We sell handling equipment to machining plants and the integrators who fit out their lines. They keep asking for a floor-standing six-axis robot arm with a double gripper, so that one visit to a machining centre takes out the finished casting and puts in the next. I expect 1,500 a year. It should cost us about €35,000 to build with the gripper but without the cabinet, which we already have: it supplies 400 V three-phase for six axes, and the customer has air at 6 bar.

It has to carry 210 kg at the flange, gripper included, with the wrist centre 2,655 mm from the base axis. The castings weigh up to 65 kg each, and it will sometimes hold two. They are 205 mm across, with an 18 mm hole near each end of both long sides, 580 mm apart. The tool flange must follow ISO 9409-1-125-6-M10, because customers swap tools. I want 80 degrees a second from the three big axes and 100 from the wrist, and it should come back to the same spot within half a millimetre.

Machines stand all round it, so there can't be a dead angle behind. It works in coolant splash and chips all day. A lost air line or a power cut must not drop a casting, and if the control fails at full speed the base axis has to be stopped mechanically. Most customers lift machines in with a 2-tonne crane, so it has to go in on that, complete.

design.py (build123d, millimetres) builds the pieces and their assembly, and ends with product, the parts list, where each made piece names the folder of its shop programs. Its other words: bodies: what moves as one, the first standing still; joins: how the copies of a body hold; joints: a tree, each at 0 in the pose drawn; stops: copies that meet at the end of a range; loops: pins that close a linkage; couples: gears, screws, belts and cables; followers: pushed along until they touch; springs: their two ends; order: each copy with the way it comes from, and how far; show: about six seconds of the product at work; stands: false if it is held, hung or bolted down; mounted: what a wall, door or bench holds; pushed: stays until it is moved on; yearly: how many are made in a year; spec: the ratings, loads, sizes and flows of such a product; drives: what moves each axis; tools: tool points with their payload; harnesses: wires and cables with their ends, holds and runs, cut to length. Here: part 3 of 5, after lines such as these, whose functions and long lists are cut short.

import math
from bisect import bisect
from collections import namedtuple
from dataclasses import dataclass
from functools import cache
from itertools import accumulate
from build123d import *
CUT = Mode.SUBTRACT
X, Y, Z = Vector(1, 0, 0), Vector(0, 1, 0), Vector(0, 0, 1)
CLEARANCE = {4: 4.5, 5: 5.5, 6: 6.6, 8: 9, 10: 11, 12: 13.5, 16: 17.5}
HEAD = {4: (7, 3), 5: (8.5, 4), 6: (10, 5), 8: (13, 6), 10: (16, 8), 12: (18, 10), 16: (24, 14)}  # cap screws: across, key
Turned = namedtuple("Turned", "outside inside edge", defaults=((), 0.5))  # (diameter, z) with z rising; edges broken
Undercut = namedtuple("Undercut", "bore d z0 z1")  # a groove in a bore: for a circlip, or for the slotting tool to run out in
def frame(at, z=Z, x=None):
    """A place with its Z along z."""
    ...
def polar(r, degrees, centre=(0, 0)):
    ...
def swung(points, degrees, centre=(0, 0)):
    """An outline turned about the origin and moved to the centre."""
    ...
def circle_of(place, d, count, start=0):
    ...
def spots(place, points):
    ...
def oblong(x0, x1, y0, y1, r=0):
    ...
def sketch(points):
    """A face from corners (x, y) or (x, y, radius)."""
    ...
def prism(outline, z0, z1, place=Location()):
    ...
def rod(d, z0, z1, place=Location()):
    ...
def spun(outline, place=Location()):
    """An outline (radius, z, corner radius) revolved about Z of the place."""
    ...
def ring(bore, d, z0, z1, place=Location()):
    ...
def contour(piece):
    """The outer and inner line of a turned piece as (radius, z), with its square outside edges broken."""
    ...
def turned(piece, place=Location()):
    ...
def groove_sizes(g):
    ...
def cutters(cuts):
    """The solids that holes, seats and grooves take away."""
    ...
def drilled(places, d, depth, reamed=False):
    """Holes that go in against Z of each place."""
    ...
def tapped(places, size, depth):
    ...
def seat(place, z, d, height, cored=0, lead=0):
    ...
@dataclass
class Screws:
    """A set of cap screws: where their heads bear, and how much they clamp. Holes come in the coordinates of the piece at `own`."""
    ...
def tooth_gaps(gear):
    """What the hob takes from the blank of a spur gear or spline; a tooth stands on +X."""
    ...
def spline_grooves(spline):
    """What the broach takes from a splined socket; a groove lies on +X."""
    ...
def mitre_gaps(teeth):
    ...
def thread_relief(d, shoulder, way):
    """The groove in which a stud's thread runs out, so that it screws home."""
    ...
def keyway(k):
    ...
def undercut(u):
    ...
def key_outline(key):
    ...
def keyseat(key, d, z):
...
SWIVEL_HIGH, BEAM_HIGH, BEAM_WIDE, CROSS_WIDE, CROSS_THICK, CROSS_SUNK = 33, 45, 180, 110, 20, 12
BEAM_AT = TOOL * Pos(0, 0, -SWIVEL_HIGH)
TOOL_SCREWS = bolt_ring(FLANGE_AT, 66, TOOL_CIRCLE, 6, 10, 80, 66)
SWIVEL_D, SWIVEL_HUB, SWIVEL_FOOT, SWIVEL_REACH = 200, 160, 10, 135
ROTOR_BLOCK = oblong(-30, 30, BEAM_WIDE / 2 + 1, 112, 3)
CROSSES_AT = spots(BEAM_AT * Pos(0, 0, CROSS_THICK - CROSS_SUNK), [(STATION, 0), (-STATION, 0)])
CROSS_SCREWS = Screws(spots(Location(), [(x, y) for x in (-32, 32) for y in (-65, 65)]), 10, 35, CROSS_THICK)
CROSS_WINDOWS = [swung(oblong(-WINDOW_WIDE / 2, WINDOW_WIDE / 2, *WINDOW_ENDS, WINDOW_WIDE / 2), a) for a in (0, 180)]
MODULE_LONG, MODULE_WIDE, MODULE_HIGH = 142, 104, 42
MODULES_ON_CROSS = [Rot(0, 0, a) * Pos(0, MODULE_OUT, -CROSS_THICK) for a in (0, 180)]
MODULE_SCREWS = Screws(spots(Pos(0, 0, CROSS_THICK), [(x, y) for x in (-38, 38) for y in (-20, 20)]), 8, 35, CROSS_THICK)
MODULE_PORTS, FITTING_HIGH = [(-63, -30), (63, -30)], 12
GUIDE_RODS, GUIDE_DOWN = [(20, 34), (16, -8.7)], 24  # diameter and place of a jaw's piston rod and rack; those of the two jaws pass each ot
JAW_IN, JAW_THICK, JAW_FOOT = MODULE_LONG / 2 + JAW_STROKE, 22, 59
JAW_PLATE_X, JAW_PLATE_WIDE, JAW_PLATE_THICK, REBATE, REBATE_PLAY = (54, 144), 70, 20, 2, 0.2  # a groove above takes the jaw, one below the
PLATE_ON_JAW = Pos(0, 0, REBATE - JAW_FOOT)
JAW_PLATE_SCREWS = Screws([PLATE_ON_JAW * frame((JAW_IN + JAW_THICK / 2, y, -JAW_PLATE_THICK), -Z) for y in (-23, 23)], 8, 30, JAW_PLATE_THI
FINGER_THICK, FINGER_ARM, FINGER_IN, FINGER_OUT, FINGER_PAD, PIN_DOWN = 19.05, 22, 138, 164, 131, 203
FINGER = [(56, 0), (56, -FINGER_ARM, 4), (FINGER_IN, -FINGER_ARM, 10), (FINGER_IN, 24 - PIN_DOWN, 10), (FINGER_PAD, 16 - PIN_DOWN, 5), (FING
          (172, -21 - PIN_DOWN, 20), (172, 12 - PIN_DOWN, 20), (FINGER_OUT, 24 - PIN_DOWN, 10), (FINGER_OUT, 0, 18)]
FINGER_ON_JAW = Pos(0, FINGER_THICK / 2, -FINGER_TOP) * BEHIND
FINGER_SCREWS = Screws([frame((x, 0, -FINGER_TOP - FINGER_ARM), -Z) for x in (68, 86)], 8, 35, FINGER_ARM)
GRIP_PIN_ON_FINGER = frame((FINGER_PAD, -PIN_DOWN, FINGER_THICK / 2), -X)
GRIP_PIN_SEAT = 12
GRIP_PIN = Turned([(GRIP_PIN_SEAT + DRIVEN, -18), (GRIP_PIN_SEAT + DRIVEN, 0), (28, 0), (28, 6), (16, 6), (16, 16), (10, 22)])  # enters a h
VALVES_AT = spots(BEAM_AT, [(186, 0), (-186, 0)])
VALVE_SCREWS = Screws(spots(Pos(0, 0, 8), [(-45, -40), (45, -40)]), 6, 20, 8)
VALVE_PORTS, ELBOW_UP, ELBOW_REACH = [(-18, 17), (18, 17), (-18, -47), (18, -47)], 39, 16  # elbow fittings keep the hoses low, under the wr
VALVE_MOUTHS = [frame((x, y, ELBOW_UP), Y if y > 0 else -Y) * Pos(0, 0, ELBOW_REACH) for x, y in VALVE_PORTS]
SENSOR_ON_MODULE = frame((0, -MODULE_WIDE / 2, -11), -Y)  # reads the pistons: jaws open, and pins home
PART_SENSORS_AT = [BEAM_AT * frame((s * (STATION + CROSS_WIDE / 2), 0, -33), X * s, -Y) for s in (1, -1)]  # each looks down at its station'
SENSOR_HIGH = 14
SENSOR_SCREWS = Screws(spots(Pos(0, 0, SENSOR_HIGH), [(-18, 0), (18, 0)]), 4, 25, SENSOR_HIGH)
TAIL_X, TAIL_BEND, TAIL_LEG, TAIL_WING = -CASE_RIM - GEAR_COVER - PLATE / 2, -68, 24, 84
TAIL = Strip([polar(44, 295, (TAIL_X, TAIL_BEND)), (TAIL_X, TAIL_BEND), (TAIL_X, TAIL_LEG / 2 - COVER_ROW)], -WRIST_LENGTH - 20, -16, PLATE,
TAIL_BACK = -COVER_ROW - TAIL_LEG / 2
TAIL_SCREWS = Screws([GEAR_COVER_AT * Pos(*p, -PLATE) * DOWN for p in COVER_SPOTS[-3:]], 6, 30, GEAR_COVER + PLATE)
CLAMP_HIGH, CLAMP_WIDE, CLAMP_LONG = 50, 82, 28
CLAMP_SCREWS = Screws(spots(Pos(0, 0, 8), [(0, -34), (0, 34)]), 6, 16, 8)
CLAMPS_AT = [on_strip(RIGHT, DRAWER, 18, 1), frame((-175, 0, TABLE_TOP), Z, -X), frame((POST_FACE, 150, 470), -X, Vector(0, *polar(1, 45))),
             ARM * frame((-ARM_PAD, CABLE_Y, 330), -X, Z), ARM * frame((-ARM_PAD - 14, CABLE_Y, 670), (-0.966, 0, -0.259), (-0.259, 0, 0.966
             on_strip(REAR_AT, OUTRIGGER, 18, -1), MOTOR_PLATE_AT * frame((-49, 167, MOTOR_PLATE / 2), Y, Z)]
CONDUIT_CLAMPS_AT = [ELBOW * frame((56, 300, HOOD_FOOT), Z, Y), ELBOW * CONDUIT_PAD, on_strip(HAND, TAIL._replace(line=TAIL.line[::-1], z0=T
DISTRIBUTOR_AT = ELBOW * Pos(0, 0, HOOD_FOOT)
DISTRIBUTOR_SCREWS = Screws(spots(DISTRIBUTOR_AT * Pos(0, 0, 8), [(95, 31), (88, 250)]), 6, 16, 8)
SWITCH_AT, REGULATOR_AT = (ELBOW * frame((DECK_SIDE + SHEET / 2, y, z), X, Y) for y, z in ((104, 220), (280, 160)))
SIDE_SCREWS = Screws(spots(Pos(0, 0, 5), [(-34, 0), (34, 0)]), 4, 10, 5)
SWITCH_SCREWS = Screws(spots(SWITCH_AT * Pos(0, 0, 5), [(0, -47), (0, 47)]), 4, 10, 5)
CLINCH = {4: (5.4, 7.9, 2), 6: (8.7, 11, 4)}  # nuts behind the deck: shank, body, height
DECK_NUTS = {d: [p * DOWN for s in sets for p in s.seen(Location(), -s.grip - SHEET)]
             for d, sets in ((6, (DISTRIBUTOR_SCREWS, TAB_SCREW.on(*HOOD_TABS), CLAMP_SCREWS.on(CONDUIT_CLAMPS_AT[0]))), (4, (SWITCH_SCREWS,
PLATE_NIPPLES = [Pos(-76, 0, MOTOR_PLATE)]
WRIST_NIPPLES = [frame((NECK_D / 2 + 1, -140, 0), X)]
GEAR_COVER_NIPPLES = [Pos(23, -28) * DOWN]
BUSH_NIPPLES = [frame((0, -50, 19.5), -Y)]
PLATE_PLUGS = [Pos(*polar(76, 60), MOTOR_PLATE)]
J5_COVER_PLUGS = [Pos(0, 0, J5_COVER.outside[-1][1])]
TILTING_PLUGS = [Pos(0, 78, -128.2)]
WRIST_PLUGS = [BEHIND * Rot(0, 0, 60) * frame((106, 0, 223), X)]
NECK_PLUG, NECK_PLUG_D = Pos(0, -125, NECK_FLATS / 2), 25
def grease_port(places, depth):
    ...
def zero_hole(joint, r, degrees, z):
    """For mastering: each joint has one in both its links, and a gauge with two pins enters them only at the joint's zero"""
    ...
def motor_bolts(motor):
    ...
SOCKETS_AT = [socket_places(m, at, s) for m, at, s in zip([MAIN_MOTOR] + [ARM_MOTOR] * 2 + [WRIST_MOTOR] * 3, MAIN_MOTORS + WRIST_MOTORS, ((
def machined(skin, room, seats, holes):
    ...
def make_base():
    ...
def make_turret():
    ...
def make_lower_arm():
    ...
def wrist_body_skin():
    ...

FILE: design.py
@cache
def wrist_body_room():
    with BuildPart() as room:
        add(spun([(0, -80), (24.5, -80), (24.5, 2 - UPPER_COLLAR), (46.5, 2 - UPPER_COLLAR, 8), (60, -22, 30), (60, 18, 30), (51, 38, 6), (51, 65), (72, 65), (72, 85), (0, 85)], RIGHT))
        add(spun([(0, 28), (42.5, 28, 5), (42.5, NECK_SEAT + 3), (87, NECK_SEAT + 3), (87, 255), (0, 255)], BEHIND * Rot(0, 0, 90)))
    return room.part


WRIST_BODY_SEATS = [seat(BEHIND, NECK_SEAT, J4_REDUCER.carrier, 5, 80, 1), seat(BEHIND, SLEEVE_COLLAR, COLLAR_D + 3, NECK_SEAT - SLEEVE_COLLAR, 84),
                    seat(BEHIND, SLEEVE_LAND - 7, SLEEVE_SEAT, SLEEVE_COLLAR - SLEEVE_LAND + 7, 84, 1), seat(RIGHT, J5_SEAT, J5_REDUCER.carrier, 4, 100, 1),
                    seat(RIGHT, -UPPER_COLLAR, 64, 3, 47), seat(RIGHT, -J5_SEAT - 1, UPPER_SEAT, J5_SEAT + 1 - UPPER_COLLAR, 47), *FACE_SEALS[3:5]]
BOLT_FACE, BOLT_FACE_D = NECK_SEAT - J4_CARRIER_BOLTS.grip, 138

WRIST_BODY_HOLES = [*drilled([p * DOWN for p in J4_CARRIER_BOLTS.seen(WRIST, -J4_CARRIER_BOLTS.grip)], CLEARANCE[10], 24), *J5_CARRIER_BOLTS.tapped(WRIST), *tapped(WRIST_NIPPLES, 10, 26),
                    *grease_port(WRIST_PLUGS, 52), *tapped([NECK_PLUG], NECK_PLUG_D, 16), *STUB_SLEEVE_SCREWS.tapped(WRIST), *zero_hole(BEHIND, 106, 90, 224), *zero_hole(RIGHT, 82, 90, 53)]


def make_wrist_body():
    bolt_face = ring(BOLT_FACE_D, 220, BOLT_FACE - STOCK, BOLT_FACE, BEHIND)
    return machined(wrist_body_skin(), [wrist_body_room(), bolt_face], WRIST_BODY_SEATS, WRIST_BODY_HOLES)


RING_FACE = J5_FLANGE - J5_REDUCER.flange


@cache
def tilting_housing_skin():
    with BuildPart() as skin:
        add(spun([(0, 108), (40, 108, 3), (40, 127, 4), (85, 128.5, 15), (113, 146, 8), (113, J6_FACE + 3), (0, J6_FACE + 3)], DOWN * Rot(0, 0, 90)))
        add(spun([(0, 75), (119, 75, 8), (119, RING_FACE + 3), (0, RING_FACE + 3)], RIGHT))
        add(prism([(-84, -75), (-60, -170, 6), (60, -170, 6), (84, -75)], 77, 116, RIGHT))
        add(prism(GEAR_CASE, -CASE_RIM - 3, -CASE_WALL, RIGHT))
        add(spun([(0, -42), (39, -42, 30), (39, CASE_WALL + 2), (0, CASE_WALL + 2)], LOWER_AXIS * Rot(0, 0, 90)))
        add(prism(oblong(-LOWER_EARS - 9, LOWER_EARS + 9, -10, 10, 8), 48, CASE_WALL + 2, LOWER_AXIS))  # for the lower sleeve's screws
    return skin.part


@cache
def tilting_housing_room():
    with BuildPart() as room:
        add(rod(190, 70, 160, RIGHT))
        add(spun([(0, 110), (32, 110), (32, 149), (88, 149), (88, 195), (0, 195)], DOWN * Rot(0, 0, 90)))
        add(spun([(0, -30), (33, -30, 22), (33, 39, 3), (27.5, 39), (27.5, 80), (0, 80)], LOWER_AXIS * Rot(0, 0, 90)))
        add(prism(oblong(-33, 33, -2 * SPUR_STEP - 32, 33, 33), -125, -CASE_FLOOR, RIGHT))
        add(rod(60, 55, 80, LEFT))
    return room.part


TILTING_SEATS = [seat(DOWN, J6_FACE, 230, 4, 174), seat(DOWN, J6_FACE - 21, J6_REDUCER.pilot, 21, 174, 1), seat(RIGHT, RING_FACE, 242, 4, 188),
                 seat(RIGHT, 74, J5_REDUCER.pilot, RING_FACE - 74, 188, 1), seat(LEFT, CASE_FLOOR, 78, CASE_RIM - CASE_FLOOR, 58), seat(LEFT, 64, LIP_SEALS["Cross sleeve seal"][1], CASE_FLOOR - 64, 58, 0.5),
                 seat(Pos(0, 0, -SPUR_STEP) * LEFT, IDLER_FLOOR, 38, 2), seat(LOWER_AXIS, LOWER_FLANGE, 67, CASE_RIM - LOWER_FLANGE, 54),
                 *[seat(p, LOWER_FLANGE, 50, CASE_RIM - LOWER_FLANGE) for p in circle_of(LOWER_AXIS, 48, 2)], seat(LOWER_AXIS, 37, LOWER_SEAT, LOWER_FLANGE - 37, 54)]
TILTING_HOLES = [*J6_CASE_BOLTS.tapped(HAND), *J5_CASE_BOLTS.tapped(HAND), *GEAR_COVER_SCREWS.tapped(HAND), *drilled([frame((-IDLER_FLOOR, 0, -SPUR_STEP), -X)], 12, 10, True),
                 *LOWER_SLEEVE_SCREWS.tapped(HAND), *tapped(TILTING_PLUGS, 10, 24), *zero_hole(RIGHT, 119, 0, 95), *zero_hole(Location(), 113, 90, -162)]


def make_tilting_housing():
    with BuildPart() as housing:
        add(machined(tilting_housing_skin(), tilting_housing_room(), TILTING_SEATS, TILTING_HOLES))
        add(prism(GEAR_FACE, -130, -CASE_RIM, RIGHT), mode=CUT)
    return housing.part


@cache
def can_skin():
    with BuildPart() as skin:
        add(spun([(0, CAN_BACK - 4.8), (122, CAN_BACK - 2.5, 12), (CAN_D / 2 - 2, -165, 30), (CAN_D / 2, 195, 10), (160, 205, 10), (160, CAN_FRONT + STOCK), (0, CAN_FRONT + STOCK)], Rot(0, 0, 90)))
        for side in (RIGHT, LEFT):
            add(spun([(0, 120), (62, 120), (52, CAN_BOSS + 3), (0, CAN_BOSS + 3)], side))
    return skin.part


@cache
def can_room():
    return spun([(0, -250), (45, -250), (45, -206), (118, -206, 10), (143, -165, 20), (144, 190, 30), (139, 212), (139, 232), (134, 252), (134, CAN_FRONT + 35), (0, CAN_FRONT + 35)], Rot(0, 0, 90))


CAN_SEATS = [seat(Location(), CAN_FRONT, 324, STOCK + 1, 266), seat(Location(), CAN_FRONT - 36, CAN_BORE, 36, 266, 1), seat(DOWN, -CAN_BACK, 252, 5, 88),
             *[s for side in (RIGHT, LEFT) for s in (seat(side, CAN_BOSS, 110, 4), seat(side, 136, 46, CAN_BOSS - 136, 0, 1))]]
JACK_HOLES = tapped(circle_of(DOWN * Pos(0, 0, -CAN_BACK), 130, 2, 90), 12, 20)  # under the cap: two bolts push on the spring plate while the pins go in or out
LIFTING_THREAD = tapped([frame((0, -160, 226), -Y)], 10, 13)
CAN_HOLES = END_PLATE_SCREWS.tapped(CAN_AT) + CAP_SCREWS.tapped(CAN_AT) + JACK_HOLES + LIFTING_THREAD


def make_balancer_can():
    return machined(can_skin(), can_room(), CAN_SEATS, CAN_HOLES)


# ---------------------------------------------------------------- gears, shafts and other turned pieces


def from_bar(blank, *features):
    """A turned blank less its teeth, keyways and holes."""
    with BuildPart() as piece:
        add(turned(blank))
        for feature in filter(None, features):
            add(feature, mode=CUT)
    return piece.part


def make_cable_pipe():
    return from_bar(PIPE)


def make_centre_gear():
    return from_bar(CENTRE_GEAR, tooth_gaps(CENTRE_TEETH), cutters(CENTRE_GEAR_SCREWS.clear(CENTRE_GEAR_AT)))


def make_j1_pinion():
    return from_bar(J1_PINION, tooth_gaps(J1_PINION_TEETH), undercut(J1_PINION_RUN_OUT), keyway(J1_PINION_KEYWAY))


def wrist_pinion(k):
    return from_bar(PINIONS[k], tooth_gaps(PINION_TEETH[k]), undercut(PINION_RUN_OUT), keyway(PINION_KEYWAY))


def make_j4_pinion():
    return wrist_pinion(0)


def make_j5_pinion():
    return wrist_pinion(1)


def make_j6_pinion():
    return wrist_pinion(2)


def driven_gear(k):
    return from_bar(WHEELS[k], tooth_gaps(WHEEL_TEETH[k]), keyway(WHEEL_KEYWAYS[k]), cutters(PULLER_HOLES))


def make_j4_gear():
    return driven_gear(0)


def make_j5_gear():
    return driven_gear(1)


def make_j6_gear():
    return driven_gear(2)


def drive_shaft(k):
    return from_bar(TUBES[k], keyseat(*TUBE_KEYS[k]), undercut(TUBE_RUN_OUTS[k]), spline_grooves(TUBE_SPLINES[k]), cutters(GREASE_WAYS[k]))


def make_j4_drive_shaft():
    return drive_shaft(0)


def make_j5_drive_shaft():
    return drive_shaft(1)


def make_j6_drive_shaft():
    return drive_shaft(2)


def make_bearing_plate():
    return from_bar(BEARING_PLATE, cutters(PLATE_PULLER_HOLES))


def make_j5_stub_shaft():
    return from_bar(J5_STUB, mitre_gaps(LARGE_TEETH), undercut(CIRCLIP_GROOVE), thread_relief(STUB_NUT.d, STUB_NUT_Z - 1, 1), tooth_gaps(J5_SPLINE))


def make_j6_stub_shaft():
    return from_bar(J6_STUB, thread_relief(*SMALL_STUD[1], -1), keyseat(*SMALL_MITRE_KEY), tooth_gaps(J6_SPLINE))


STUB_SLEEVE_HOLES = [*STUB_SLEEVE_SCREWS.clear(STUBS_AT), *tapped(circle_of(Pos(0, 0, SLEEVE_COLLAR + COLLAR_THICK), COLLAR_CIRCLE, 2), 5, COLLAR_THICK + 2),
                     *drilled([frame((s * 40, 0, 150), X * s) for s in (-1, 1)], 8, 13)]  # the cross holes let grease in between the bearings


def make_stub_sleeve():
    return from_bar(STUB_SLEEVE, cutters(STUB_SLEEVE_HOLES))


def make_upper_cross_sleeve():
    return from_bar(UPPER_SLEEVE)


# Four ways lead the gear case's grease past the sealed bearings, to the lower mitres and the J6 reducer
LOWER_SLEEVE_WAYS = drilled(circle_of(Pos(0, 0, CASE_FLOOR), (B7204.d + LOWER_SEAT) / 2, 4, 45), 4, CASE_FLOOR - CROSS_INNER + 0.5)
LOWER_SLEEVE_HOLES = LOWER_SLEEVE_SCREWS.clear(HAND * LOWER_AXIS) + LOWER_SLEEVE_WAYS


def make_lower_cross_sleeve():
    with BuildPart() as sleeve:
        add(turned(LOWER_SLEEVE))
        extrude(sketch(LOWER_OVAL), CASE_RIM, dir=Z, mode=Mode.INTERSECT)
        add(cutters(LOWER_SLEEVE_HOLES), mode=CUT)
    return sleeve.part


def make_cross_shaft():
    return from_bar(CROSS_SHAFT, mitre_gaps(SMALL_TEETH), keyseat(*SPUR_KEY), thread_relief(SMALL_NUT.d, CROSS_THREAD, 1))


SPACER = Turned([(28, CROSS_SHOULDER), (28, CROSS_OUTER)], [(20.2, CROSS_SHOULDER), (20.2, CROSS_OUTER)], 0.3)  # ground to suit its sleeve's shoulder, which sets the preload


def make_cross_shaft_spacer():
    return from_bar(SPACER)


LARGE_KEYWAY, SMALL_KEYWAY, SPUR_KEYWAY = (hub_keyway(key, *g.inside[-2], g.inside[-1][1]) for key, g in ((LARGE_KEY, LARGE_MITRE), (SMALL_KEY, SMALL_MITRE), (SMALL_KEY, SPUR)))
SPUR_PULLER_HOLES = tapped(circle_of(Pos(0, 0, SPUR_TEETH.z1), 37, 2, 90), 5, 10)


def make_large_mitre_gear():
    return from_bar(LARGE_MITRE, mitre_gaps(LARGE_TEETH), keyway(LARGE_KEYWAY))


def make_small_mitre_gear():
    return from_bar(SMALL_MITRE, mitre_gaps(SMALL_TEETH), keyway(SMALL_KEYWAY))


def make_wrist_spur_gear():
    return from_bar(SPUR, tooth_gaps(SPUR_TEETH), keyway(SPUR_KEYWAY), cutters(SPUR_PULLER_HOLES))


def make_idler_gear():
    return from_bar(IDLER, tooth_gaps(SPUR_TEETH))


def make_idler_pin():
    return from_bar(IDLER_PIN)


FLANGE_HOLES = [*FLANGE_BOLTS.sunk(11, FLANGE_AT), *FLANGE_BOLTS.clear(FLANGE_AT), *drilled([FLANGE_AT.inverse() * TOOL_PIN * DOWN], 10, 12, True)]
FLANGE_ZERO = zero_hole(Location(), 106, -90, -18)
FLANGE_THREADS = TOOL_SCREWS.tapped(FLANGE_AT, 23)


def make_tool_flange():
    return from_bar(TOOL_FLANGE, cutters(FLANGE_HOLES + FLANGE_THREADS + FLANGE_ZERO + FACE_SEALS[5:]))


J5_COVER_HOLES = drilled(J5_CASE_BOLTS.seen(J5_COVER_AT), CLEARANCE[8], 14) + tapped(J5_COVER_PLUGS, 10, 12)


def make_j5_cover():
    return from_bar(J5_COVER, cutters(J5_COVER_HOLES))


END_PLATE_HOLES = END_PLATE_SCREWS.clear(END_PLATE_AT) + BUSH_SCREWS.tapped(END_PLATE_AT)


def make_balancer_end_plate():
    return from_bar(END_PLATE, cutters(END_PLATE_HOLES))


BUSH_NIPPLE_HOLE = tapped(BUSH_NIPPLES, 10, 22)


def make_guide_bush():
    return from_bar(GUIDE_BUSH, cutters(BUSH_SCREWS.clear(END_PLATE_AT) + BUSH_NIPPLE_HOLE))


ROD_PIN_HOLE = drilled([ROD_PIN * Pos(0, 0, (ROD_THREAD - EYE_WIDE) / 2)], 6, ROD_THREAD + 1)


def make_balancer_rod():
    return from_bar(ROD, thread_relief(ROD_THREAD, -EYE_SHANK, 1), cutters(ROD_PIN_HOLE))


def make_spring_plate():
    return from_bar(SPRING_PLATE)


def coil(s):
    """The room that the coils fill; neighbours are wound with opposite hands"""
    with BuildPart() as spring:
        add(ring(s.d - 2 * s.wire, s.d, 0, SPRING_FITTED - 2 * s.step))
    return spring.part


def make_balancer_spring():
    return coil(NESTED[0])


def make_balancer_middle_spring():
    return coil(NESTED[1])


def make_balancer_inner_spring():
    return coil(NESTED[2])


EYE_OUTLINE = [(-EYE_SHANK, -28, 3), (-30, -EYE_R, 30), (EYE_R, -EYE_R, EYE_R), (EYE_R, EYE_R, EYE_R), (-30, EYE_R, 30), (-EYE_SHANK, 28, 3)]
EYE_BORE, EYE_THREAD = seat(Location(), -EYE_WIDE / 2 - 1, 46, EYE_WIDE + 1, 0, 0.5), tapped([frame((-EYE_SHANK, 0, 0), -X)], ROD_THREAD, 37)
EYE_AT = ROD_AT * frame((0, 0, 0), X, Z)
EYE_PIN_HOLE = drilled([EYE_AT.inverse() * ROD_AT * ROD_PIN], 6, EYE_WIDE + 1)


def make_rod_eye():
    with BuildPart() as eye:
        extrude(sketch(EYE_OUTLINE), EYE_WIDE / 2, both=True)
        add(cutters([EYE_BORE, *EYE_THREAD, *EYE_PIN_HOLE]), mode=CUT)
    return eye.part


def make_trunnion_pin():
    return from_bar(TRUNNION_PIN, cutters(PIN_SCREWS.clear()))


def make_eye_pin():
    return from_bar(EYE_PIN, cutters(EYE_PIN_SCREWS.clear(ARM * CLEVIS_AT)))


def make_stop_pivot():
    return from_bar(STOP_PIVOT)


def crush_tube(d, long):
    """The blank, and the shallow groove in its bore that starts the first fold."""
    return Turned([(d, 0), (d, long)], [(CORE_D, 0), (CORE_D, long)]), Undercut(CORE_D, d - 2 * STARTER_WALL, long - 16, long - 10)


def make_j1_crush_tube():
    blank, starter = crush_tube(J1_CRUSH_D, J1_CRUSH)
    return from_bar(blank, undercut(starter))


def make_j2_crush_tube():
    blank, starter = crush_tube(J2_CRUSH_D, J2_CRUSH)
    return from_bar(blank, undercut(starter))


def make_cover_post():
    return from_bar(POST, thread_relief(10, 0, -1), cutters(POST_SCREW.tapped() + TOMMY_HOLE))


# Motor side: spigot seats, pinion holes, screws; no open hole crosses a motor's O-ring or leads into the grease. Gear side: the J6 shaft's bearing, with a relief for its inner ring, and the dowels.
# This plate and the gear cover locate bearings, so they seat metal to metal, on a film of flange sealant that is not drawn
MOTOR_PLATE_BACK = [*[s for p, tip in zip(PINION_SPOTS, PINION_TIPS) for s in (seat(Pos(*p), MOTOR_PLATE - 6, WRIST_MOTOR.spigot, 6, 0, 0.5), seat(Pos(*p), -0.5, tip + 4, MOTOR_PLATE - 5.5))],
                    *PLATE_SCREWS.sunk(9, MOTOR_PLATE_AT), *PLATE_SCREWS.clear(MOTOR_PLATE_AT), *motor_bolts(WRIST_MOTOR).on(*WRIST_MOTORS).tapped(MOTOR_PLATE_AT),
                    *tapped([MOTOR_PLATE_AT.inverse() * p for p in POSTS_AT], 10, MOTOR_PLATE + 3), *tapped(PLATE_NIPPLES + PLATE_PLUGS, 10, MOTOR_PLATE + 3)]
MOTOR_PLATE_FRONT = [seat(DOWN, -B6005.width - FLOAT, B6005.d, B6005.width + FLOAT, 0, 0.5), seat(DOWN, -B6005.width - FLOAT - 1.5, B6005.d - 6, 1.5), *drilled([MOTOR_PLATE_AT.inverse() * p * DOWN for p in PLATE_DOWELS], 10, 13, True)]
MOTOR_PLATE_EDGE = CLAMP_SCREWS.on(CLAMPS_AT[6]).tapped(MOTOR_PLATE_AT) + COVER_SIDE_SCREWS.tapped(MOTOR_PLATE_AT)


def make_motor_plate():
    return flat_plate(MOTOR_PLATE_OUTLINE, MOTOR_PLATE, MOTOR_PLATE_BACK + MOTOR_PLATE_FRONT + MOTOR_PLATE_EDGE)


# ---------------------------------------------------------------- sheet metal


def flat_plate(outline, thickness, holes=(), windows=()):
    with BuildPart() as plate:
        extrude(sketch(outline), thickness, dir=Z)
        for window in windows:
            extrude(sketch(window), thickness, dir=Z, mode=CUT)
        if holes:
            add(cutters(holes), mode=CUT)
    return plate.part


def bent_strip(strip, holes=()):
    with BuildPart() as piece:
        add(folded(strip))
        if holes:
            add(cutters(holes), mode=CUT)
    return piece.part


STOP_BORE = drilled([DOWN], PIVOT_BORE, STOP_THICK + 1)

def make_j1_stop_lever():
    return flat_plate(STOP_LEVER, STOP_THICK, STOP_BORE)


def make_bottom_cover():
    return flat_plate(BOTTOM, THIN, BOTTOM_SCREWS.clear(BOTTOM_AT))


def make_balancer_cap():
    return flat_plate(CAP_OUTLINE, CAP, CAP_SCREWS.clear(CAP_AT))


def make_j1_cover_wall():
    (x, y), (wide, high) = J1_COVER.line[0], J1_COVER_NOTCH
    with BuildPart() as wall:
        add(folded(J1_COVER))
        add(prism(oblong(x, x + wide, y - THIN, y + THIN), J1_COVER.z0, J1_COVER.z0 + high), mode=CUT)
    return wall.part


def make_j1_cover_top():
    return flat_plate(face_line(J1_COVER, -1), THIN)


def make_j2_cover_wall():
    return bent_strip(J2_COVER)


def make_j2_cover_end():
    return flat_plate(face_line(J2_COVER, -1), THIN)


def make_j3_cover_wall():
    return bent_strip(J3_COVER)


J3_COVER_END = [*face_line(J3_COVER, -1), (-121, 40), (-121, 4)]


def make_j3_cover_end():
    return flat_plate(J3_COVER_END, THIN)


WRIST_HOOD_HOLES = COVER_SIDE_SCREWS.clear(REAR_AT)


def make_elbow_cover_roof():
    return bent_strip(WRIST_HOOD, WRIST_HOOD_HOLES)


def make_elbow_cover_pan():
    return bent_strip(WRIST_PAN)


WRIST_BACK_AT = REAR_AT * Pos(0, 0, WRIST_HOOD.z1)
WRIST_BACK_HOLES = POST_SCREW.on(*POSTS_AT).clear(WRIST_BACK_AT)


def make_elbow_cover_back():
    return flat_plate(WRIST_BACK, THIN, WRIST_BACK_HOLES)


HOOD_ACCESS = drilled(TAB_SCREW.on(HOOD_TABS[2]).seen(SIDE_AT, HOOD.line[1][1] + THIN / 2 - HOOD_FOOT - SHEET), 12, 2)  # for the key, over the screw inside the hood


def make_hood_roof():
    return bent_strip(HOOD, HOOD_ACCESS)


def make_hood_right_side():
    return flat_plate(HOOD_RIGHT, THIN)


def make_hood_left_side():
    return flat_plate(HOOD_LEFT, THIN)


TAB = [(0, -TAB_WIDE / 2), (TAB_LONG, -TAB_WIDE / 2, 9), (TAB_LONG, TAB_WIDE / 2, 9), (0, TAB_WIDE / 2)]


def make_cover_tab():
    return flat_plate(TAB, SHEET, TAB_SCREW.clear())


def make_cable_guard():
    return bent_strip(GUARD, GUARD_SCREWS.clear())


def make_cable_duct():
    return bent_strip(DUCT, DUCT_SCREWS.clear(ARM))


DECK_HOLES = [*DECK_SCREWS.clear(REAR_AT), *APRON_SCREWS.clear(REAR_AT), *drilled(OUTRIGGER_SCREWS.seen(REAR_AT, -PLATE), CLEARANCE[8], 4),
              *[h for d, nuts in DECK_NUTS.items() for h in drilled([REAR_AT.inverse() * p for p in nuts], CLINCH[d][0], 4)]]
OUTRIGGER_HOLES = drilled(OUTRIGGER_SCREWS.seen(REAR_AT), CLEARANCE[8], 7) + CLAMP_SCREWS.on(CLAMPS_AT[5]).tapped(REAR_AT, 10)
TAIL_HOLES = TAIL_SCREWS.clear(HAND) + CLAMP_SCREWS.on(CONDUIT_CLAMPS_AT[2]).tapped(HAND, 10)


def make_equipment_deck():
    return bent_strip(DECK, DECK_HOLES)


def make_elbow_cable_bracket():
    return bent_strip(OUTRIGGER, OUTRIGGER_HOLES)


def make_conduit_bracket():
    with BuildPart() as bracket:
        add(bent_strip(TAIL, TAIL_HOLES))
        add(prism(oblong(-130, -80, -120, TAIL_BACK), TAIL.z0, TAIL.z1 - TAIL_WING), mode=CUT)
    return bracket.part


PANEL_HOLES = [*PANEL_SCREWS.clear(PANEL_AT), *DRAWER_SCREWS.clear(PANEL_AT), *[h for s in (*INLET_SCREWS, BATTERY_SCREWS) for h in s.tapped(PANEL_AT, 7)],
               *drilled([PANEL_AT.inverse() * AIR_INLET_AT], 16.5, 6), *drilled([PANEL_AT.inverse() * BATTERY_AT], 20, 6), *tapped([PANEL_AT.inverse() * EARTH_SPOTS[2]], 6, 7)]
PANEL_WINDOWS = [swung(oblong(-i.window / 2, i.window / 2, -17.5, 17.5, 3), 0, tuple((PANEL_AT.inverse() * i.at).position)) for i in INLETS]
GASKET_HOLES = PANEL_SCREWS.clear(GASKET_AT)
DRAWER_HOLES = DRAWER_SCREWS.tapped(RIGHT, 10) + CLAMP_SCREWS.on(CLAMPS_AT[0]).tapped(RIGHT, 10)


def make_panel_gasket():
    return flat_plate(PANEL, GASKET, GASKET_HOLES, [MOUTH])


def make_panel_bracket():
    return bent_strip(DRAWER, DRAWER_HOLES)


def make_connector_panel():
    return flat_plate(PANEL, PANEL_THICK, PANEL_HOLES, PANEL_WINDOWS)


GEAR_COVER_HOLES = [*GEAR_COVER_SCREWS.clear(GEAR_COVER_AT), *tapped(GEAR_COVER_NIPPLES, 10, 16)]
NUT_RECESS = CROSS_TIP + 1.5 - CASE_RIM
GEAR_COVER_SEATS = [*[seat(Pos(0, z), GEAR_COVER - NUT_RECESS, SMALL_NUT.across + 5, NUT_RECESS) for z in (0, -2 * SPUR_STEP)], seat(Pos(0, -SPUR_STEP), GEAR_COVER - 9, 12, 9)]


def make_gear_cover():
    return flat_plate(GEAR_CASE, GEAR_COVER, GEAR_COVER_HOLES + GEAR_COVER_SEATS)


# ---------------------------------------------------------------- gripper

BEAM_END, EDGE_BREAK = STATION + CROSS_WIDE / 2, 0.5
BEAM_TOP = [seat(Location(), -8, 80.1, 8, 0, 1), seat(Location(), -BEAM_HIGH - 0.5, 50, BEAM_HIGH - 7.5), *drilled([TOOL.inverse() * TOOL_PIN], 10, 10, True),
            *CROSS_SCREWS.on(*CROSSES_AT).tapped(BEAM_AT), *VALVE_SCREWS.on(*VALVES_AT).tapped(BEAM_AT), *SENSOR_SCREWS.on(*PART_SENSORS_AT).tapped(BEAM_AT)]
BEAM_UNDER = [*TOOL_SCREWS.sunk(12, BEAM_AT), *drilled(TOOL_SCREWS.seen(BEAM_AT), CLEARANCE[10], 34)]


def make_gripper_beam():
    with BuildPart() as beam:
        extrude(sketch(oblong(-BEAM_END, BEAM_END, -BEAM_WIDE / 2, BEAM_WIDE / 2)), BEAM_HIGH, dir=-Z)
        with Locations((STATION, 0, 0), (-STATION, 0, 0)):
            Box(CROSS_WIDE + 1, BEAM_WIDE, 2 * CROSS_SUNK, mode=CUT)
        levels = beam.edges().group_by(Axis.Z)
        chamfer(levels[0] + levels[-1], EDGE_BREAK)
        add(cutters(BEAM_TOP + BEAM_UNDER), mode=CUT)
    return beam.part


CROSS_END = MODULE_OUT + 32
CROSS_HOLES = CROSS_SCREWS.clear() + MODULE_SCREWS.on(*MODULES_ON_CROSS).clear()


def make_cross_plate():
    with BuildPart() as plate:
        extrude(sketch(oblong(-CROSS_WIDE / 2, CROSS_WIDE / 2, -CROSS_END, CROSS_END)), CROSS_THICK, dir=-Z)
        for window in CROSS_WINDOWS:
            extrude(sketch(window), CROSS_THICK, dir=-Z, mode=CUT)
        levels = plate.edges().group_by(Axis.Z)
        chamfer(levels[0] + levels[-1], EDGE_BREAK)
        add(cutters(CROSS_HOLES), mode=CUT)
    return plate.part


JAW_GROOVE = oblong(JAW_IN - REBATE_PLAY / 2, JAW_IN + JAW_THICK + REBATE_PLAY / 2, -JAW_PLATE_WIDE / 2, JAW_PLATE_WIDE / 2)
FINGER_GROOVE = oblong(*JAW_PLATE_X, -FINGER_THICK / 2 - REBATE_PLAY, FINGER_THICK / 2 + REBATE_PLAY)
JAW_PLATE_HOLES = JAW_PLATE_SCREWS.clear(PLATE_ON_JAW) + FINGER_SCREWS.tapped(PLATE_ON_JAW, JAW_PLATE_THICK + 1)


def make_jaw_plate():
    with BuildPart() as plate:
        extrude(sketch(oblong(*JAW_PLATE_X, -JAW_PLATE_WIDE / 2, JAW_PLATE_WIDE / 2)), JAW_PLATE_THICK, dir=-Z)
        add([prism(JAW_GROOVE, -REBATE, 0), prism(FINGER_GROOVE, -JAW_PLATE_THICK, REBATE - JAW_PLATE_THICK)], mode=CUT)
        add(cutters(JAW_PLATE_HOLES), mode=CUT)
    return plate.part


FINGER_HOLES = drilled([p * DOWN for p in FINGER_SCREWS.seen(FINGER_ON_JAW, -FINGER_ARM)], CLEARANCE[FINGER_SCREWS.d], FINGER_ARM + 2) + drilled([GRIP_PIN_ON_FINGER], GRIP_PIN_SEAT, 20, True)


def make_finger():
    return flat_plate(FINGER, FINGER_THICK, FINGER_HOLES)


def make_grip_pin():
    return from_bar(GRIP_PIN)


# ---------------------------------------------------------------- bought parts


def unit(*solids, less=()):
    """The outside of a bought part."""
    with BuildPart() as part:
        for solid in solids:
            add(solid)
        if less:
            add(list(less), mode=CUT)
    return part.part


def hexagon(flats, count=6):
    return [polar(flats / 2 / math.cos(math.pi / count), (k + 0.5) * 360 / count) for k in range(count)]


@cache
def make_cap_screw(d, length):
    head, key = HEAD[d]
    return unit(spun([(0, -length), (d / 2 - 0.5, -length), (d / 2, 0.5 - length), (d / 2, 0), (head / 2, 0), (head / 2, 0.9 * d), (head / 2 - 0.1 * d, d), (0, d)]), less=[prism(hexagon(key), 0.45 * d, d)])


def make_nut(d, flats, high):
    return unit(prism(hexagon(flats), 0, high), less=[rod(d, 0, high)])


def make_o_ring(bore, cord):
    with BuildPart() as o_ring:
        Torus((bore + cord) / 2, cord / 2)
    return o_ring.part


def make_inner_ring(b, raceway=0):
    land = b.bore + 0.32 * (b.d - b.bore)
    return unit(ring(b.bore, land, 0, b.width), less=[ring(land - 2 * raceway, b.d, b.width / 4 - 0.05, 3 * b.width / 4 + 0.05)] if raceway else [])


def make_outer_ring(b, raceway=0):
    """With its balls and cage, which stand back from the faces."""
    gap, land, w = b.bore + 0.32 * (b.d - b.bore) + 0.1, b.bore + 0.68 * (b.d - b.bore), b.width
    balls = [(gap, w / 4), (gap - 2 * raceway, w / 4), (gap - 2 * raceway, 3 * w / 4), (gap, 3 * w / 4)] if raceway else []
    return from_bar(Turned([(b.d, 0), (b.d, w)], [(land, 0), (land - 1, 0.5), (gap, 0.5), *balls, (gap, w - 0.5), (land - 1, w - 0.5), (land, w)], 0.3))


def make_shim(bore, d, thick=SHIM):
    return unit(ring(bore + 0.1, d - 0.1, 0, thick))


def make_lock_nut(nut):
    r = nut.across / 2
    return from_bar(Turned([(nut.across, 0), (nut.across, 0.6 * nut.high), (nut.across - 4.5, 0.6 * nut.high), (nut.across - 4.5, nut.high)], [(nut.d, 0), (nut.d, nut.high)], 0.3),
                    [prism(oblong(r - 2, r + 1, -2, 2), 0, nut.high, Rot(0, 0, a)) for a in range(0, 360, 90)])


def make_lip_seal(bore, d, width):
    """Its open side looks along Z; its rim is oversize, and holds it in the bore."""
    t, rim = min(2, (d - bore) / 6), (d + DRIVEN) / 2
    return unit(spun([(bore / 2 - 0.2, 0), (rim, 0), (rim, width), (rim - t, width), (rim - t, t), (bore / 2 + t, t), (bore / 2 + t, width - 1), (bore / 2 - 0.2, width - 1)]))


def make_motor_stator(m):
    h, c = m.square / 2, m.circle / 2 - HEAD[m.bolt][0] / 2 - 2
    flat = c * math.sqrt(2) - h
    outline = [p for a in range(0, 360, 90) for p in swung([(h, flat), (flat, h)], a)]
    room = spun([(0, -m.length + 10), (m.shaft_d / 2 + 0.03, -m.length + 10), (m.shaft_d / 2 + 0.03, -25.1 - m.rotor), (m.rotor_d / 2 + 0.6, -25.1 - m.rotor),
                 (m.rotor_d / 2 + 0.6, -24.9), (m.shaft_d / 2 + 0.03, -24.9), (m.shaft_d / 2 + 0.03, 6), (0, 6)])
    return unit(prism(oblong(-h, h, -h, h), -m.flange, 0) & rod(m.corner, -m.flange, 0), prism(outline, -m.length, -m.flange), turned(Turned([(m.spigot - SLIP, -2), (m.spigot - SLIP, 5)])),
                less=[room, ring(MOTOR_SEAL - 0.8, MOTOR_SEAL + 4.8, -1.55, 0), *cutters(motor_bolts(m).clear())])


MOTOR_SEAL = 120


def make_motor_rotor(m, bolt):
    return unit(turned(Turned([(m.shaft_d - 0.02, -m.length + 11), (m.shaft_d - 0.02, m.shaft)])), rod(m.rotor_d, -25 - m.rotor, -25), keyway(m.key), less=cutters(bolt.tapped()))


def make_encoder(m):
    z = -m.length - m.cap
    return unit(spun([(0, z), (m.cap_d / 2 - 2, z, 8), (m.cap_d / 2, -m.length), (0, -m.length)]), prism(oblong(-8, 32, 0, m.square / 2, 3), z + 8, -m.length))


def make_swivel_socket(d):
    return unit(rod(d, 0, SOCKET_UP), rod(d + 1, -d / 2 - 1, SOCKET_REACH, frame((0, 0, SOCKET_UP), X)))


def seal_place(r):
    return Pos(0, 0, -min(r.back / 2, 10))


def make_reducer_case(r, holes):
    d, z = r.pilot - SLIP, seal_place(r).position.Z
    case = Turned([(d, -r.back), (d, 0), (r.d, 0), (r.d, r.flange), (d, r.flange), (d, r.nose)],
                  [(r.carrier + 0.1, -r.back), (r.carrier + 0.1, 0), (r.carrier - 3, 0), (r.carrier - 3, r.flange), (r.carrier + 0.1, r.flange), (r.carrier + 0.1, r.nose)], 0.7)
    return from_bar(case, ring(r.pilot - 5, r.pilot, z - 2, z + 2), cutters(holes))


def make_j5_reducer_case():
    web = spun([(J5_REDUCER.hollow / 2, -12), (85, -12), (85, -7), (78, -7), (78, -9), (J5_REDUCER.hollow / 2, -9)])  # carries the input's rear bearing
    return unit(make_reducer_case(J5_REDUCER, CASE_HOLES[4]), web, less=cutters(J5_CARRIER_BOLTS.sunk(24, J5_CASE)))


def make_reducer_carrier(r, holes, *collars):
    d = r.carrier - SLIP
    carrier = Turned([(d, -r.back), (d, -0.1), (d - 3.2, -0.1), (d - 3.2, r.flange + 0.1), (d, r.flange + 0.1), (d, r.face)], [(r.hollow, -r.back), (r.hollow, r.face)], 0.7)
    return from_bar(carrier, *[rod(r.hollow + 9, z - 0.1, z + 8.1) for z in collars], cutters(holes))


def input_shaft(r, z0, z1, collar, *more, less=()):
    return unit(rod(r.hollow - 0.1, z0, z1), rod(r.hollow + 8, collar, collar + 8), *more, less=less)


def make_j1_reducer_input():
    return input_shaft(J1_REDUCER, -80, -1, -56, rod(204, -20, 0), less=[rod(B6822.d - PRESS, -24, 0), rod(130, -80, -24), *cutters(CENTRE_GEAR_SCREWS.tapped(CENTRE_GEAR_AT))])


def make_input_gear():
    """Sold separately for the J2 and J3 reducers; it is bolted to the motor's shaft and comes out with it."""
    return unit(rod(J2_REDUCER.hollow - 1, 8, 109), less=[spun([(0, 8), *contour(J1_PINION)[1], (0, 109)]), keyway(J1_PINION_KEYWAY)])


def make_j4_reducer_input():
    return input_shaft(J4_REDUCER, -35, 40, 0, turned(Turned([(51, J4_SPLINE.z0), (54, J4_SPLINE.z0 + 1.5), (54, -30)])), less=[rod(43, J4_SPLINE.z0, 40), *tooth_gaps(J4_SPLINE)])


def make_j5_reducer_input():
    return input_shaft(J5_REDUCER, LARGE_BACK + SHIM, 169, 110, turned(Turned([*LARGE_STUD, (LARGE_BORE + LIGHT_PRESS, 80)])), less=[keyseat(*LARGE_MITRE_KEY)])


def make_j6_reducer_input():
    return input_shaft(J6_REDUCER, SMALL_BACK + SHIM, 98, 60, turned(Turned([*SMALL_STUD, (JOURNAL, 55)])), less=[keyseat(*SMALL_MITRE_KEY)])


CASE_HOLES = [b.clear(c) for b, c in ((J1_CASE_BOLTS, J1_CASE), (J2_CASE_BOLTS, J2_CASE), (J3_CASE_BOLTS, J3_CASE), (J4_CASE_BOLTS, J4_CASE), (J5_CASE_BOLTS, J5_CASE), (J6_CASE_BOLTS, J6_CASE))]
CARRIER_HOLES = [J1_CARRIER_BOLTS.tapped(J1_CASE), J2_CARRIER_BOLTS.tapped(J2_CASE), J3_CARRIER_BOLTS.tapped(J3_CARRIER), J4_CARRIER_BOLTS.tapped(J4_CASE),
                 J5_CARRIER_BOLTS.sunk(19, J5_CARRIER) + J5_CARRIER_BOLTS.clear(J5_CARRIER), FLANGE_BOLTS.tapped(J6_CARRIER)]


def make_key(key):
    return flat_plate(key_outline(key), key.h)


def make_dowel(d, length):
    return from_bar(Turned([(d, 0), (d, length)], edge=1))


def make_diamond_pin():
    """Its upper half bears across X only, so that its distance to the round pin may be 0.07 off either way."""
    return unit(make_dowel(10 - SLIP / 2, 24), make_dowel(10 + DRIVEN, 12), less=[prism([(-6, 0.3 * s), (0, 4 * s), (6, 0.3 * s), (6, 6 * s), (-6, 6 * s)], 12, 24) for s in (1, -1)])


def make_circlip():
    ears = [Pos(*polar(21, a)) for a in (-24, 24)]
    return unit(ring(41, CIRCLIP_GROOVE.d, 0, CIRCLIP), *[rod(6.4, 0, CIRCLIP, p) for p in ears], less=[prism([(0, 0), polar(40, -16), polar(40, 16)], 0, CIRCLIP), *[rod(2.5, 0, CIRCLIP, p) for p in ears]])


def make_eyebolt():
    """DIN 580 M20, with its ring in the plane of the sling."""
    return unit(spun([(0, -30), (10, -30), (10, 0), (20, 0), (20, 8), (12, 14), (0, 14)]), Solid.make_torus(28, 8, Plane((0, 0, 35), Z, Y)))


def make_buffer(d, high):
    return unit(spun([(0, -15), (5, -15), (5, 0), (d / 2, 0), (d / 2, high, 3), (0, high)]))


def make_grease_nipple():
    return unit(spun([(0, -7), (5, -7), (5, 1), (3, 8), (2.2, 10), (3.3, 12), (2, 15), (0, 15)]), prism(hexagon(12), 0, 5))


def make_cable_clamp(bore, high, wide, screws):
    """Two halves that are screwed shut once the harness lies in them, as one piece"""
    h = wide / 2 - 13
    return unit(prism(oblong(-CLAMP_LONG / 2, CLAMP_LONG / 2, -wide / 2, wide / 2, 5), 0, 8), prism([(-h, 0), (h, 0), (h, high, h - 2), (-h, high, h - 2)], -CLAMP_LONG / 2, CLAMP_LONG / 2, RIGHT),
                less=[rod(bore, -CLAMP_LONG, CLAMP_LONG, frame((0, 0, high / 2), X)), *cutters(screws.clear())])


def make_pipe_grommet():
    r = PIPE.inside[0][0] / 2
    return unit(spun([(r - 3, -12), (r + 0.2, -12), (r + 0.2, 0), (r + 4.5, 0), (r + 4.5, 5, 3), (r - 3, 5, 4)]))


def make_clinch_nut(d):
    shank, across, high = CLINCH[d]
    return unit(ring(d, shank, -0.9, 0), ring(d, across, 0, high))


def make_panel_inlet(k):
    i, h = INLETS[k], INLETS[k].window / 2
    levers = [prism(oblong(h - 26, h, -28.5, 28.5, 3), 9, 28, Rot(0, 0, a)) for a in (0, 180)]
    return unit(prism(oblong(-i.long / 2, i.long / 2, -21.5, 21.5, 4), 0, INLET_FLANGE), prism(oblong(-h - 3, h + 3, -21, 21, 5), INLET_FLANGE, 28), prism(oblong(1 - h, h - 1, -17, 17, 3), -6, 0), *levers,
                less=[prism(oblong(1 - h, h - 1, -17, 17, 3), 14, 28), *cutters(INLET_SCREWS[k].clear(i.at))])


def make_battery_box():
    return unit(prism(oblong(-85, 85, -22, 22, 5), 0, 5.5), prism(BATTERY_CASE, 5.5, 65.5), rod(16, -16, 0),
                less=[*[rod(34.6, 4, 66, Pos(*p)) for p in CELL_SPOTS], *cutters(BATTERY_SCREWS.clear(BATTERY_AT) + LID_SCREWS.tapped(BATTERY_AT))])


LID_SCREWS = Screws(spots(BATTERY_AT * Pos(0, 0, 69.5), [(-36, 16), (36, -16)]), 4, 10, 4)


def make_distributor():
    return unit(prism(oblong(78, 122, 20, 262, 4), 0, 8), prism(oblong(50, 112, 42, 185, 5), 0, 80), prism(oblong(96, 112, 180, 262, 2), 0, 64), less=cutters(DISTRIBUTOR_SCREWS.clear(DISTRIBUTOR_AT)))


def make_pressure_switch():
    return unit(prism(oblong(-20, 20, -54, 54, 5), 0, 5), prism(oblong(-40, 40, -41, 41, 6), 0, 46), rod(16, -52, -40, frame((0, 22, 25), X)), rod(11, 40, 50, frame((0, 22, 25), X)),
                less=[prism(oblong(-24, 24, 0, 26, 2), 45, 46), *cutters(SWITCH_SCREWS.clear(SWITCH_AT))])


def make_regulator():
    return unit(prism(oblong(-40, 40, -12, 12, 4), 0, 5), prism(oblong(-29, 29, -14, 14, 3), 0, 16), *[rod(14, 16, 26, Pos(x, 0)) for x in (-18, 18)], less=cutters(SIDE_SCREWS.clear()))

def make_swivel_rotor():
    """Both faces follow ISO 9409-1-125-6-M10; the tool's screws and dowel pass through it."""
    foot, pilot = SWIVEL_FOOT - SWIVEL_HIGH, 80 - SLIP
    hub = Turned([(pilot, -SWIVEL_HIGH - 6), (pilot, -SWIVEL_HIGH), (SWIVEL_D, -SWIVEL_HIGH), (SWIVEL_D, foot), (SWIVEL_HUB, foot), (SWIVEL_HUB, 0), (pilot, 0), (pilot, 6)], [(50, -SWIVEL_HIGH - 6), (50, 6)], 1)
    holes = drilled([p * DOWN for p in TOOL_SCREWS.seen(TOOL, -TOOL_SCREWS.grip)], CLEARANCE[10], SWIVEL_HIGH + 1) + drilled([TOOL.inverse() * TOOL_PIN], 10.5, SWIVEL_HIGH + 1)
    return unit(turned(hub), ring(SWIVEL_HUB - 2, SWIVEL_HUB + 8, -16, -8), prism(ROTOR_BLOCK, -55, foot), less=cutters(holes))


def make_swivel_stator():
    """A ring with a block for the two inlets, and a fork for the torque arm."""
    low = SWIVEL_FOOT - SWIVEL_HIGH + 0.5
    block = rod(2 * SWIVEL_REACH, low + 6, -1) & prism([(0, 0), polar(200, 189), polar(200, 234)], low, 0)
    fork = prism(oblong(-SWIVEL_REACH, TAIL_X + PLATE, TAIL_BACK - 0.3, TAIL_BACK + TAIL_LEG + 0.3), low, 0)
    return unit(turned(Turned([(SWIVEL_D, low), (SWIVEL_D, -1)])), block, less=[rod(SWIVEL_HUB + 0.1, low, 0), rod(SWIVEL_HUB + 8.1, -16.05, -7.95), fork])


def make_valve_block():
    return unit(prism(oblong(-53, 53, -50, -30, 4), 0, 8), prism(oblong(-36, 36, -60, 30, 3), 0, 30), *[prism(oblong(x - 14, x + 14, -34, 4, 2), 30, 58) for x in (-18, 18)],
                *[rod(10, 30, ELBOW_UP, Pos(*p)) for p in VALVE_PORTS], *[rod(12, -ELBOW_REACH - 6, 0, p) for p in VALVE_MOUTHS], less=cutters(VALVE_SCREWS.clear()))


def make_sensor():
    return unit(prism(oblong(-26, 26, -10, 10, 2), 0, SENSOR_HIGH), less=cutters(SENSOR_SCREWS.clear()))


def make_gripper_module():
    h = MODULE_LONG / 2
    bores = [rod(d + 0.06, -h, h, RIGHT * Pos(s * y, -GUIDE_DOWN)) for d, y in GUIDE_RODS for s in (1, -1)]
    return unit(prism([(-MODULE_WIDE / 2, 0), (-MODULE_WIDE / 2, -MODULE_HIGH, 8), (MODULE_WIDE / 2, -MODULE_HIGH, 8), (MODULE_WIDE / 2, 0)], -h, h, RIGHT), *[rod(12, 0, FITTING_HIGH, Pos(*p)) for p in MODULE_PORTS],
                less=[*bores, prism(oblong(-JAW_STROKE, JAW_STROKE, -12.1, 12.1), -GUIDE_DOWN - 13.1, -GUIDE_DOWN), *cutters(MODULE_THREADS)])


MODULE_THREADS = MODULE_SCREWS.tapped() + SENSOR_SCREWS.on(SENSOR_ON_MODULE).tapped()


def make_gripper_jaw():
    """An end block on two rods; a lug on the rack ends its way out."""
    rods = [rod(d, JAW_IN - MODULE_LONG + 1, JAW_IN, RIGHT * Pos(y, -GUIDE_DOWN)) for d, y in GUIDE_RODS]
    block = [(-47, -8, 8), (-47, -38, 8), (-JAW_PLATE_WIDE / 2, -JAW_FOOT), (JAW_PLATE_WIDE / 2, -JAW_FOOT), (47, -38, 8), (47, -8, 8)]
    return unit(prism(block, JAW_IN, JAW_IN + JAW_THICK, RIGHT), *rods, prism(oblong(0, JAW_STROKE, -12, -0.5), -GUIDE_DOWN - 13, -GUIDE_DOWN - 4), less=cutters(JAW_PLATE_SCREWS.tapped()))


# ---------------------------------------------------------------- assembly


def copies(piece, places):
    return [place * piece for place in places]


def screws(*sets):
    return [place * make_cap_screw(s.d, s.length) for s in sets for place in s.places]


def along(own, *heights):
    return [own * Pos(0, 0, z) for z in heights]


def face_seal(k):
    g = FACE_SEALS[k - 1]
    return frame(g.at, g.up) * Pos(0, 0, g.cord / 2 - groove_sizes(g)[2]) * make_o_ring(g.bore, g.cord)


def lip_seal(name):
    return make_lip_seal(*LIP_SEALS[name])


CENTRE_BEARINGS = along(CENTRE_GEAR_AT, -24, -4)
CROSS_AT = [UPPER_CROSS, LOWER_CROSS]
MITRE_BEARINGS = along(STUBS_AT, PAIR_FRONT, PAIR_FRONT + B7204.width) + [p for own in CROSS_AT for p in along(own, CROSS_INNER, CROSS_OUTER)]
SHAFT_SHIMS = along(STUBS_AT, SMALL_BACK, PAIR_BACK) + [p for own in CROSS_AT for p in along(own, CROSS_BACK, SPUR_HUB - SHIM)] + along(J6_INPUT, SMALL_BACK)
SHAFT_NUTS = [STUBS_AT * Pos(0, 0, SMALL_FRONT) * DOWN, *[own * Pos(0, 0, SPUR_TEETH.z1) for own in CROSS_AT], J6_INPUT * Pos(0, 0, SMALL_FRONT) * DOWN]
MOTOR_SEALS = [m * Pos(0, 0, -0.55) for m in MAIN_MOTORS + WRIST_MOTORS]
TRUNK, ARM_TRUNK, TURRET_BRANCH, J2_BRANCH, CONDUIT, CONDUIT_CLAMP_HIGH = 31, 27, 16, 12, 43, 56

if __name__ == "__main__":
    assembly = Compound(children=[
        Location() * make_base(),  # Base-1
        Location() * make_cable_pipe(),  # Cable pipe-1
        *copies(make_pipe_grommet(), [Pos(0, 0, PIPE.outside[-1][1]), Pos(0, 0, PIPE.outside[0][1]) * DOWN]),  # Pipe grommet
        BOTTOM_AT * make_bottom_cover(),  # Bottom cover-1
        *screws(EARTH_SCREWS),  # Earth screw
        *copies(unit(ring(6.4, 11, LUG_THICK, LUG_THICK + LOCK_WASHER)), EARTH_SPOTS),  # Earth washer
        STOP_AT * Pos(0, 0, 0.6) * make_j1_stop_lever(),  # J1 stop lever-1
        STOP_AT * make_stop_pivot(),  # Stop pivot-1
        *copies(make_buffer(CORE_D + 0.4, J1_BUFFER), J1_BUFFERS),  # J1 buffer
        *copies(make_j1_crush_tube(), J1_BUFFERS),  # J1 crush tube
        *copies(make_eyebolt(), EYEBOLTS_AT),  # Eyebolt
        GASKET_AT * make_panel_gasket(),  # Panel gasket-1
        PANEL_AT * make_connector_panel(),  # Connector panel-1
        *screws(PANEL_SCREWS),  # Panel screw
        RIGHT * make_panel_bracket(),  # Panel bracket-1
        *screws(DRAWER_SCREWS),  # Panel bracket screw
        INLETS[0].at * make_panel_inlet(0),  # Power inlet-1
        INLETS[1].at * make_panel_inlet(1),  # Signal inlet-1
        AIR_INLET_AT * unit(rod(16, -14, 26), prism(hexagon(22), 0, 8), less=[rod(8, -8, 26)]),  # Air inlet-1
        AIR_INLET_AT * Pos(0, 0, -PANEL_THICK) * DOWN * make_nut(16, 24, 8),  # Air inlet nut-1
        BATTERY_AT * make_battery_box(),  # Battery box-1
        *copies(unit(rod(34, 4, 64), rod(9, 64, 65.5)), spots(BATTERY_AT, CELL_SPOTS)),  # Backup cell
        BATTERY_AT * unit(prism(BATTERY_CASE, 65.5, 69.5), less=cutters(LID_SCREWS.clear(BATTERY_AT))),  # Battery lid-1
        *screws(*INLET_SCREWS, BATTERY_SCREWS, LID_SCREWS),  # Inlet screw

        J1_CASE * make_reducer_case(J1_REDUCER, CASE_HOLES[0]),  # J1 reducer case-1
        J1_CASE * make_reducer_carrier(J1_REDUCER, CARRIER_HOLES[0], 0),  # J1 reducer carrier-1
        CENTRE_GEAR_AT * make_j1_reducer_input(),  # J1 reducer input-1
        J1_CASE * seal_place(J1_REDUCER) * make_o_ring(J1_REDUCER.pilot - 5, 3),  # J1 O-ring-1
        *screws(J1_CASE_BOLTS),  # J1 case bolt
        *screws(J1_CARRIER_BOLTS),  # J1 carrier bolt
        CENTRE_GEAR_AT * make_centre_gear(),  # Centre gear-1
        *screws(CENTRE_GEAR_SCREWS),  # Centre gear screw
        *copies(make_inner_ring(B6822), CENTRE_BEARINGS),  # Centre bearing inner
        *copies(make_outer_ring(B6822), CENTRE_BEARINGS),  # Centre bearing outer
        Pos(0, 0, PIPE_SEAL_BACK) * DOWN * lip_seal("Pipe seal"),  # Pipe seal-1
        J1_ROTOR * make_j1_pinion(),  # J1 pinion-1
        Location() * make_turret(),  # Turret-1

        J1_MOTOR * make_motor_stator(MAIN_MOTOR),  # Main motor stator-1
        J1_ROTOR * make_motor_rotor(MAIN_MOTOR, DRAW_BOLT),  # Main motor rotor-1
        J1_MOTOR * make_encoder(MAIN_MOTOR),  # Main motor encoder-1
        SOCKETS_AT[0][0] * make_swivel_socket(MAIN_MOTOR.sockets[0][2]),  # Main motor power socket-1
        SOCKETS_AT[0][1] * make_swivel_socket(MAIN_MOTOR.sockets[1][2]),  # Main motor signal socket-1
        *copies(make_motor_stator(ARM_MOTOR), MAIN_MOTORS[1:]),  # Arm motor stator
        *copies(make_motor_rotor(ARM_MOTOR, DRAW_BOLT), MAIN_ROTORS[1:]),  # Arm motor rotor
        *copies(make_encoder(ARM_MOTOR), MAIN_MOTORS[1:]),  # Arm motor encoder
        *copies(make_swivel_socket(ARM_MOTOR.sockets[0][2]), [s[0] for s in SOCKETS_AT[1:3]]),  # Arm motor power socket
        *copies(make_swivel_socket(ARM_MOTOR.sockets[1][2]), [s[1] for s in SOCKETS_AT[1:3]]),  # Arm motor signal socket
        *screws(motor_bolts(MAIN_MOTOR).on(*MAIN_MOTORS)),  # Main motor bolt
        *screws(DRAW_BOLT.on(*MAIN_ROTORS)),  # Draw bolt
        *copies(make_o_ring(MOTOR_SEAL, 2), MOTOR_SEALS),  # Motor O-ring

        J2_CASE * make_reducer_case(J2_REDUCER, CASE_HOLES[1]),  # J2 reducer case-1
        J2_CASE * make_reducer_carrier(J2_REDUCER, CARRIER_HOLES[1]),  # J2 reducer carrier-1
        J2_MOTOR * make_input_gear(),  # J2 reducer input-1
        J2_CASE * seal_place(J2_REDUCER) * make_o_ring(J2_REDUCER.pilot - 5, 3),  # J2 O-ring-1
        *screws(J2_CASE_BOLTS),  # J2 case bolt
        *screws(J2_CARRIER_BOLTS),  # J2 carrier bolt
        ARM * make_lower_arm(),  # Lower arm-1
        *copies(make_buffer(CORE_D + 0.4, J2_BUFFER), J2_BUFFERS),  # J2 buffer
        *copies(make_j2_crush_tube(), J2_BUFFERS),  # J2 crush tube
        *copies(make_buffer(BUFFER_D, BUFFER), [ELBOW * p for p in J3_BUFFERS]),  # Stop buffer

        CAN_AT * make_balancer_can(),  # Balancer can-1
        END_PLATE_AT * make_balancer_end_plate(),  # Balancer end plate-1
        *screws(END_PLATE_SCREWS),  # End plate screw
        END_PLATE_AT * make_guide_bush(),  # Guide bush-1
        *screws(BUSH_SCREWS),  # Bush screw
        END_PLATE_AT * Pos(0, 0, BUSH_FACE - WIPER[2]) * make_lip_seal(*WIPER),  # Rod wiper-1
        CAP_AT * make_balancer_cap(),  # Balancer cap-1
        *screws(CAP_SCREWS),  # Cap screw
        ROD_AT * make_balancer_rod(),  # Balancer rod-1
        EYE_AT * make_rod_eye(),  # Rod eye-1
        ROD_AT * ROD_PIN * unit(ring(3.6, 6 + DRIVEN, -50.4, -0.4), less=[prism(oblong(0, 4, -0.3, 0.3), -51, 0)]),  # Rod pin-1
        EYE_AT * unit(ring(40, 46 + DRIVEN, -25, 25)),  # Eye bush-1
        SPRING_AT * make_spring_plate(),  # Spring plate-1
        SPRING_AT * DOWN * make_nut(ROD_THREAD, 46, ROD_NUT),  # Rod nut-1
        SPRING_AT * make_balancer_spring(),  # Balancer spring-1
        SPRING_AT * Pos(0, 0, NESTED[1].step) * make_balancer_middle_spring(),  # Balancer middle spring-1
        SPRING_AT * Pos(0, 0, NESTED[2].step) * make_balancer_inner_spring(),  # Balancer inner spring-1
        *copies(unit(ring(40, 46 + DRIVEN, 143, CAN_BOSS), ring(40, 58, CAN_BOSS, CAN_BOSS + 2)), PINS_AT),  # Trunnion bush
        *copies(make_trunnion_pin(), PINS_AT),  # Trunnion pin
        *screws(PIN_SCREWS.on(*PINS_AT)),  # Trunnion screw
        ARM * CLEVIS_AT * make_eye_pin(),  # Eye pin-1
        *screws(EYE_PIN_SCREWS),  # Eye pin screw

        J3_CASE * make_reducer_case(J3_REDUCER, CASE_HOLES[2]),  # J3 reducer case-1
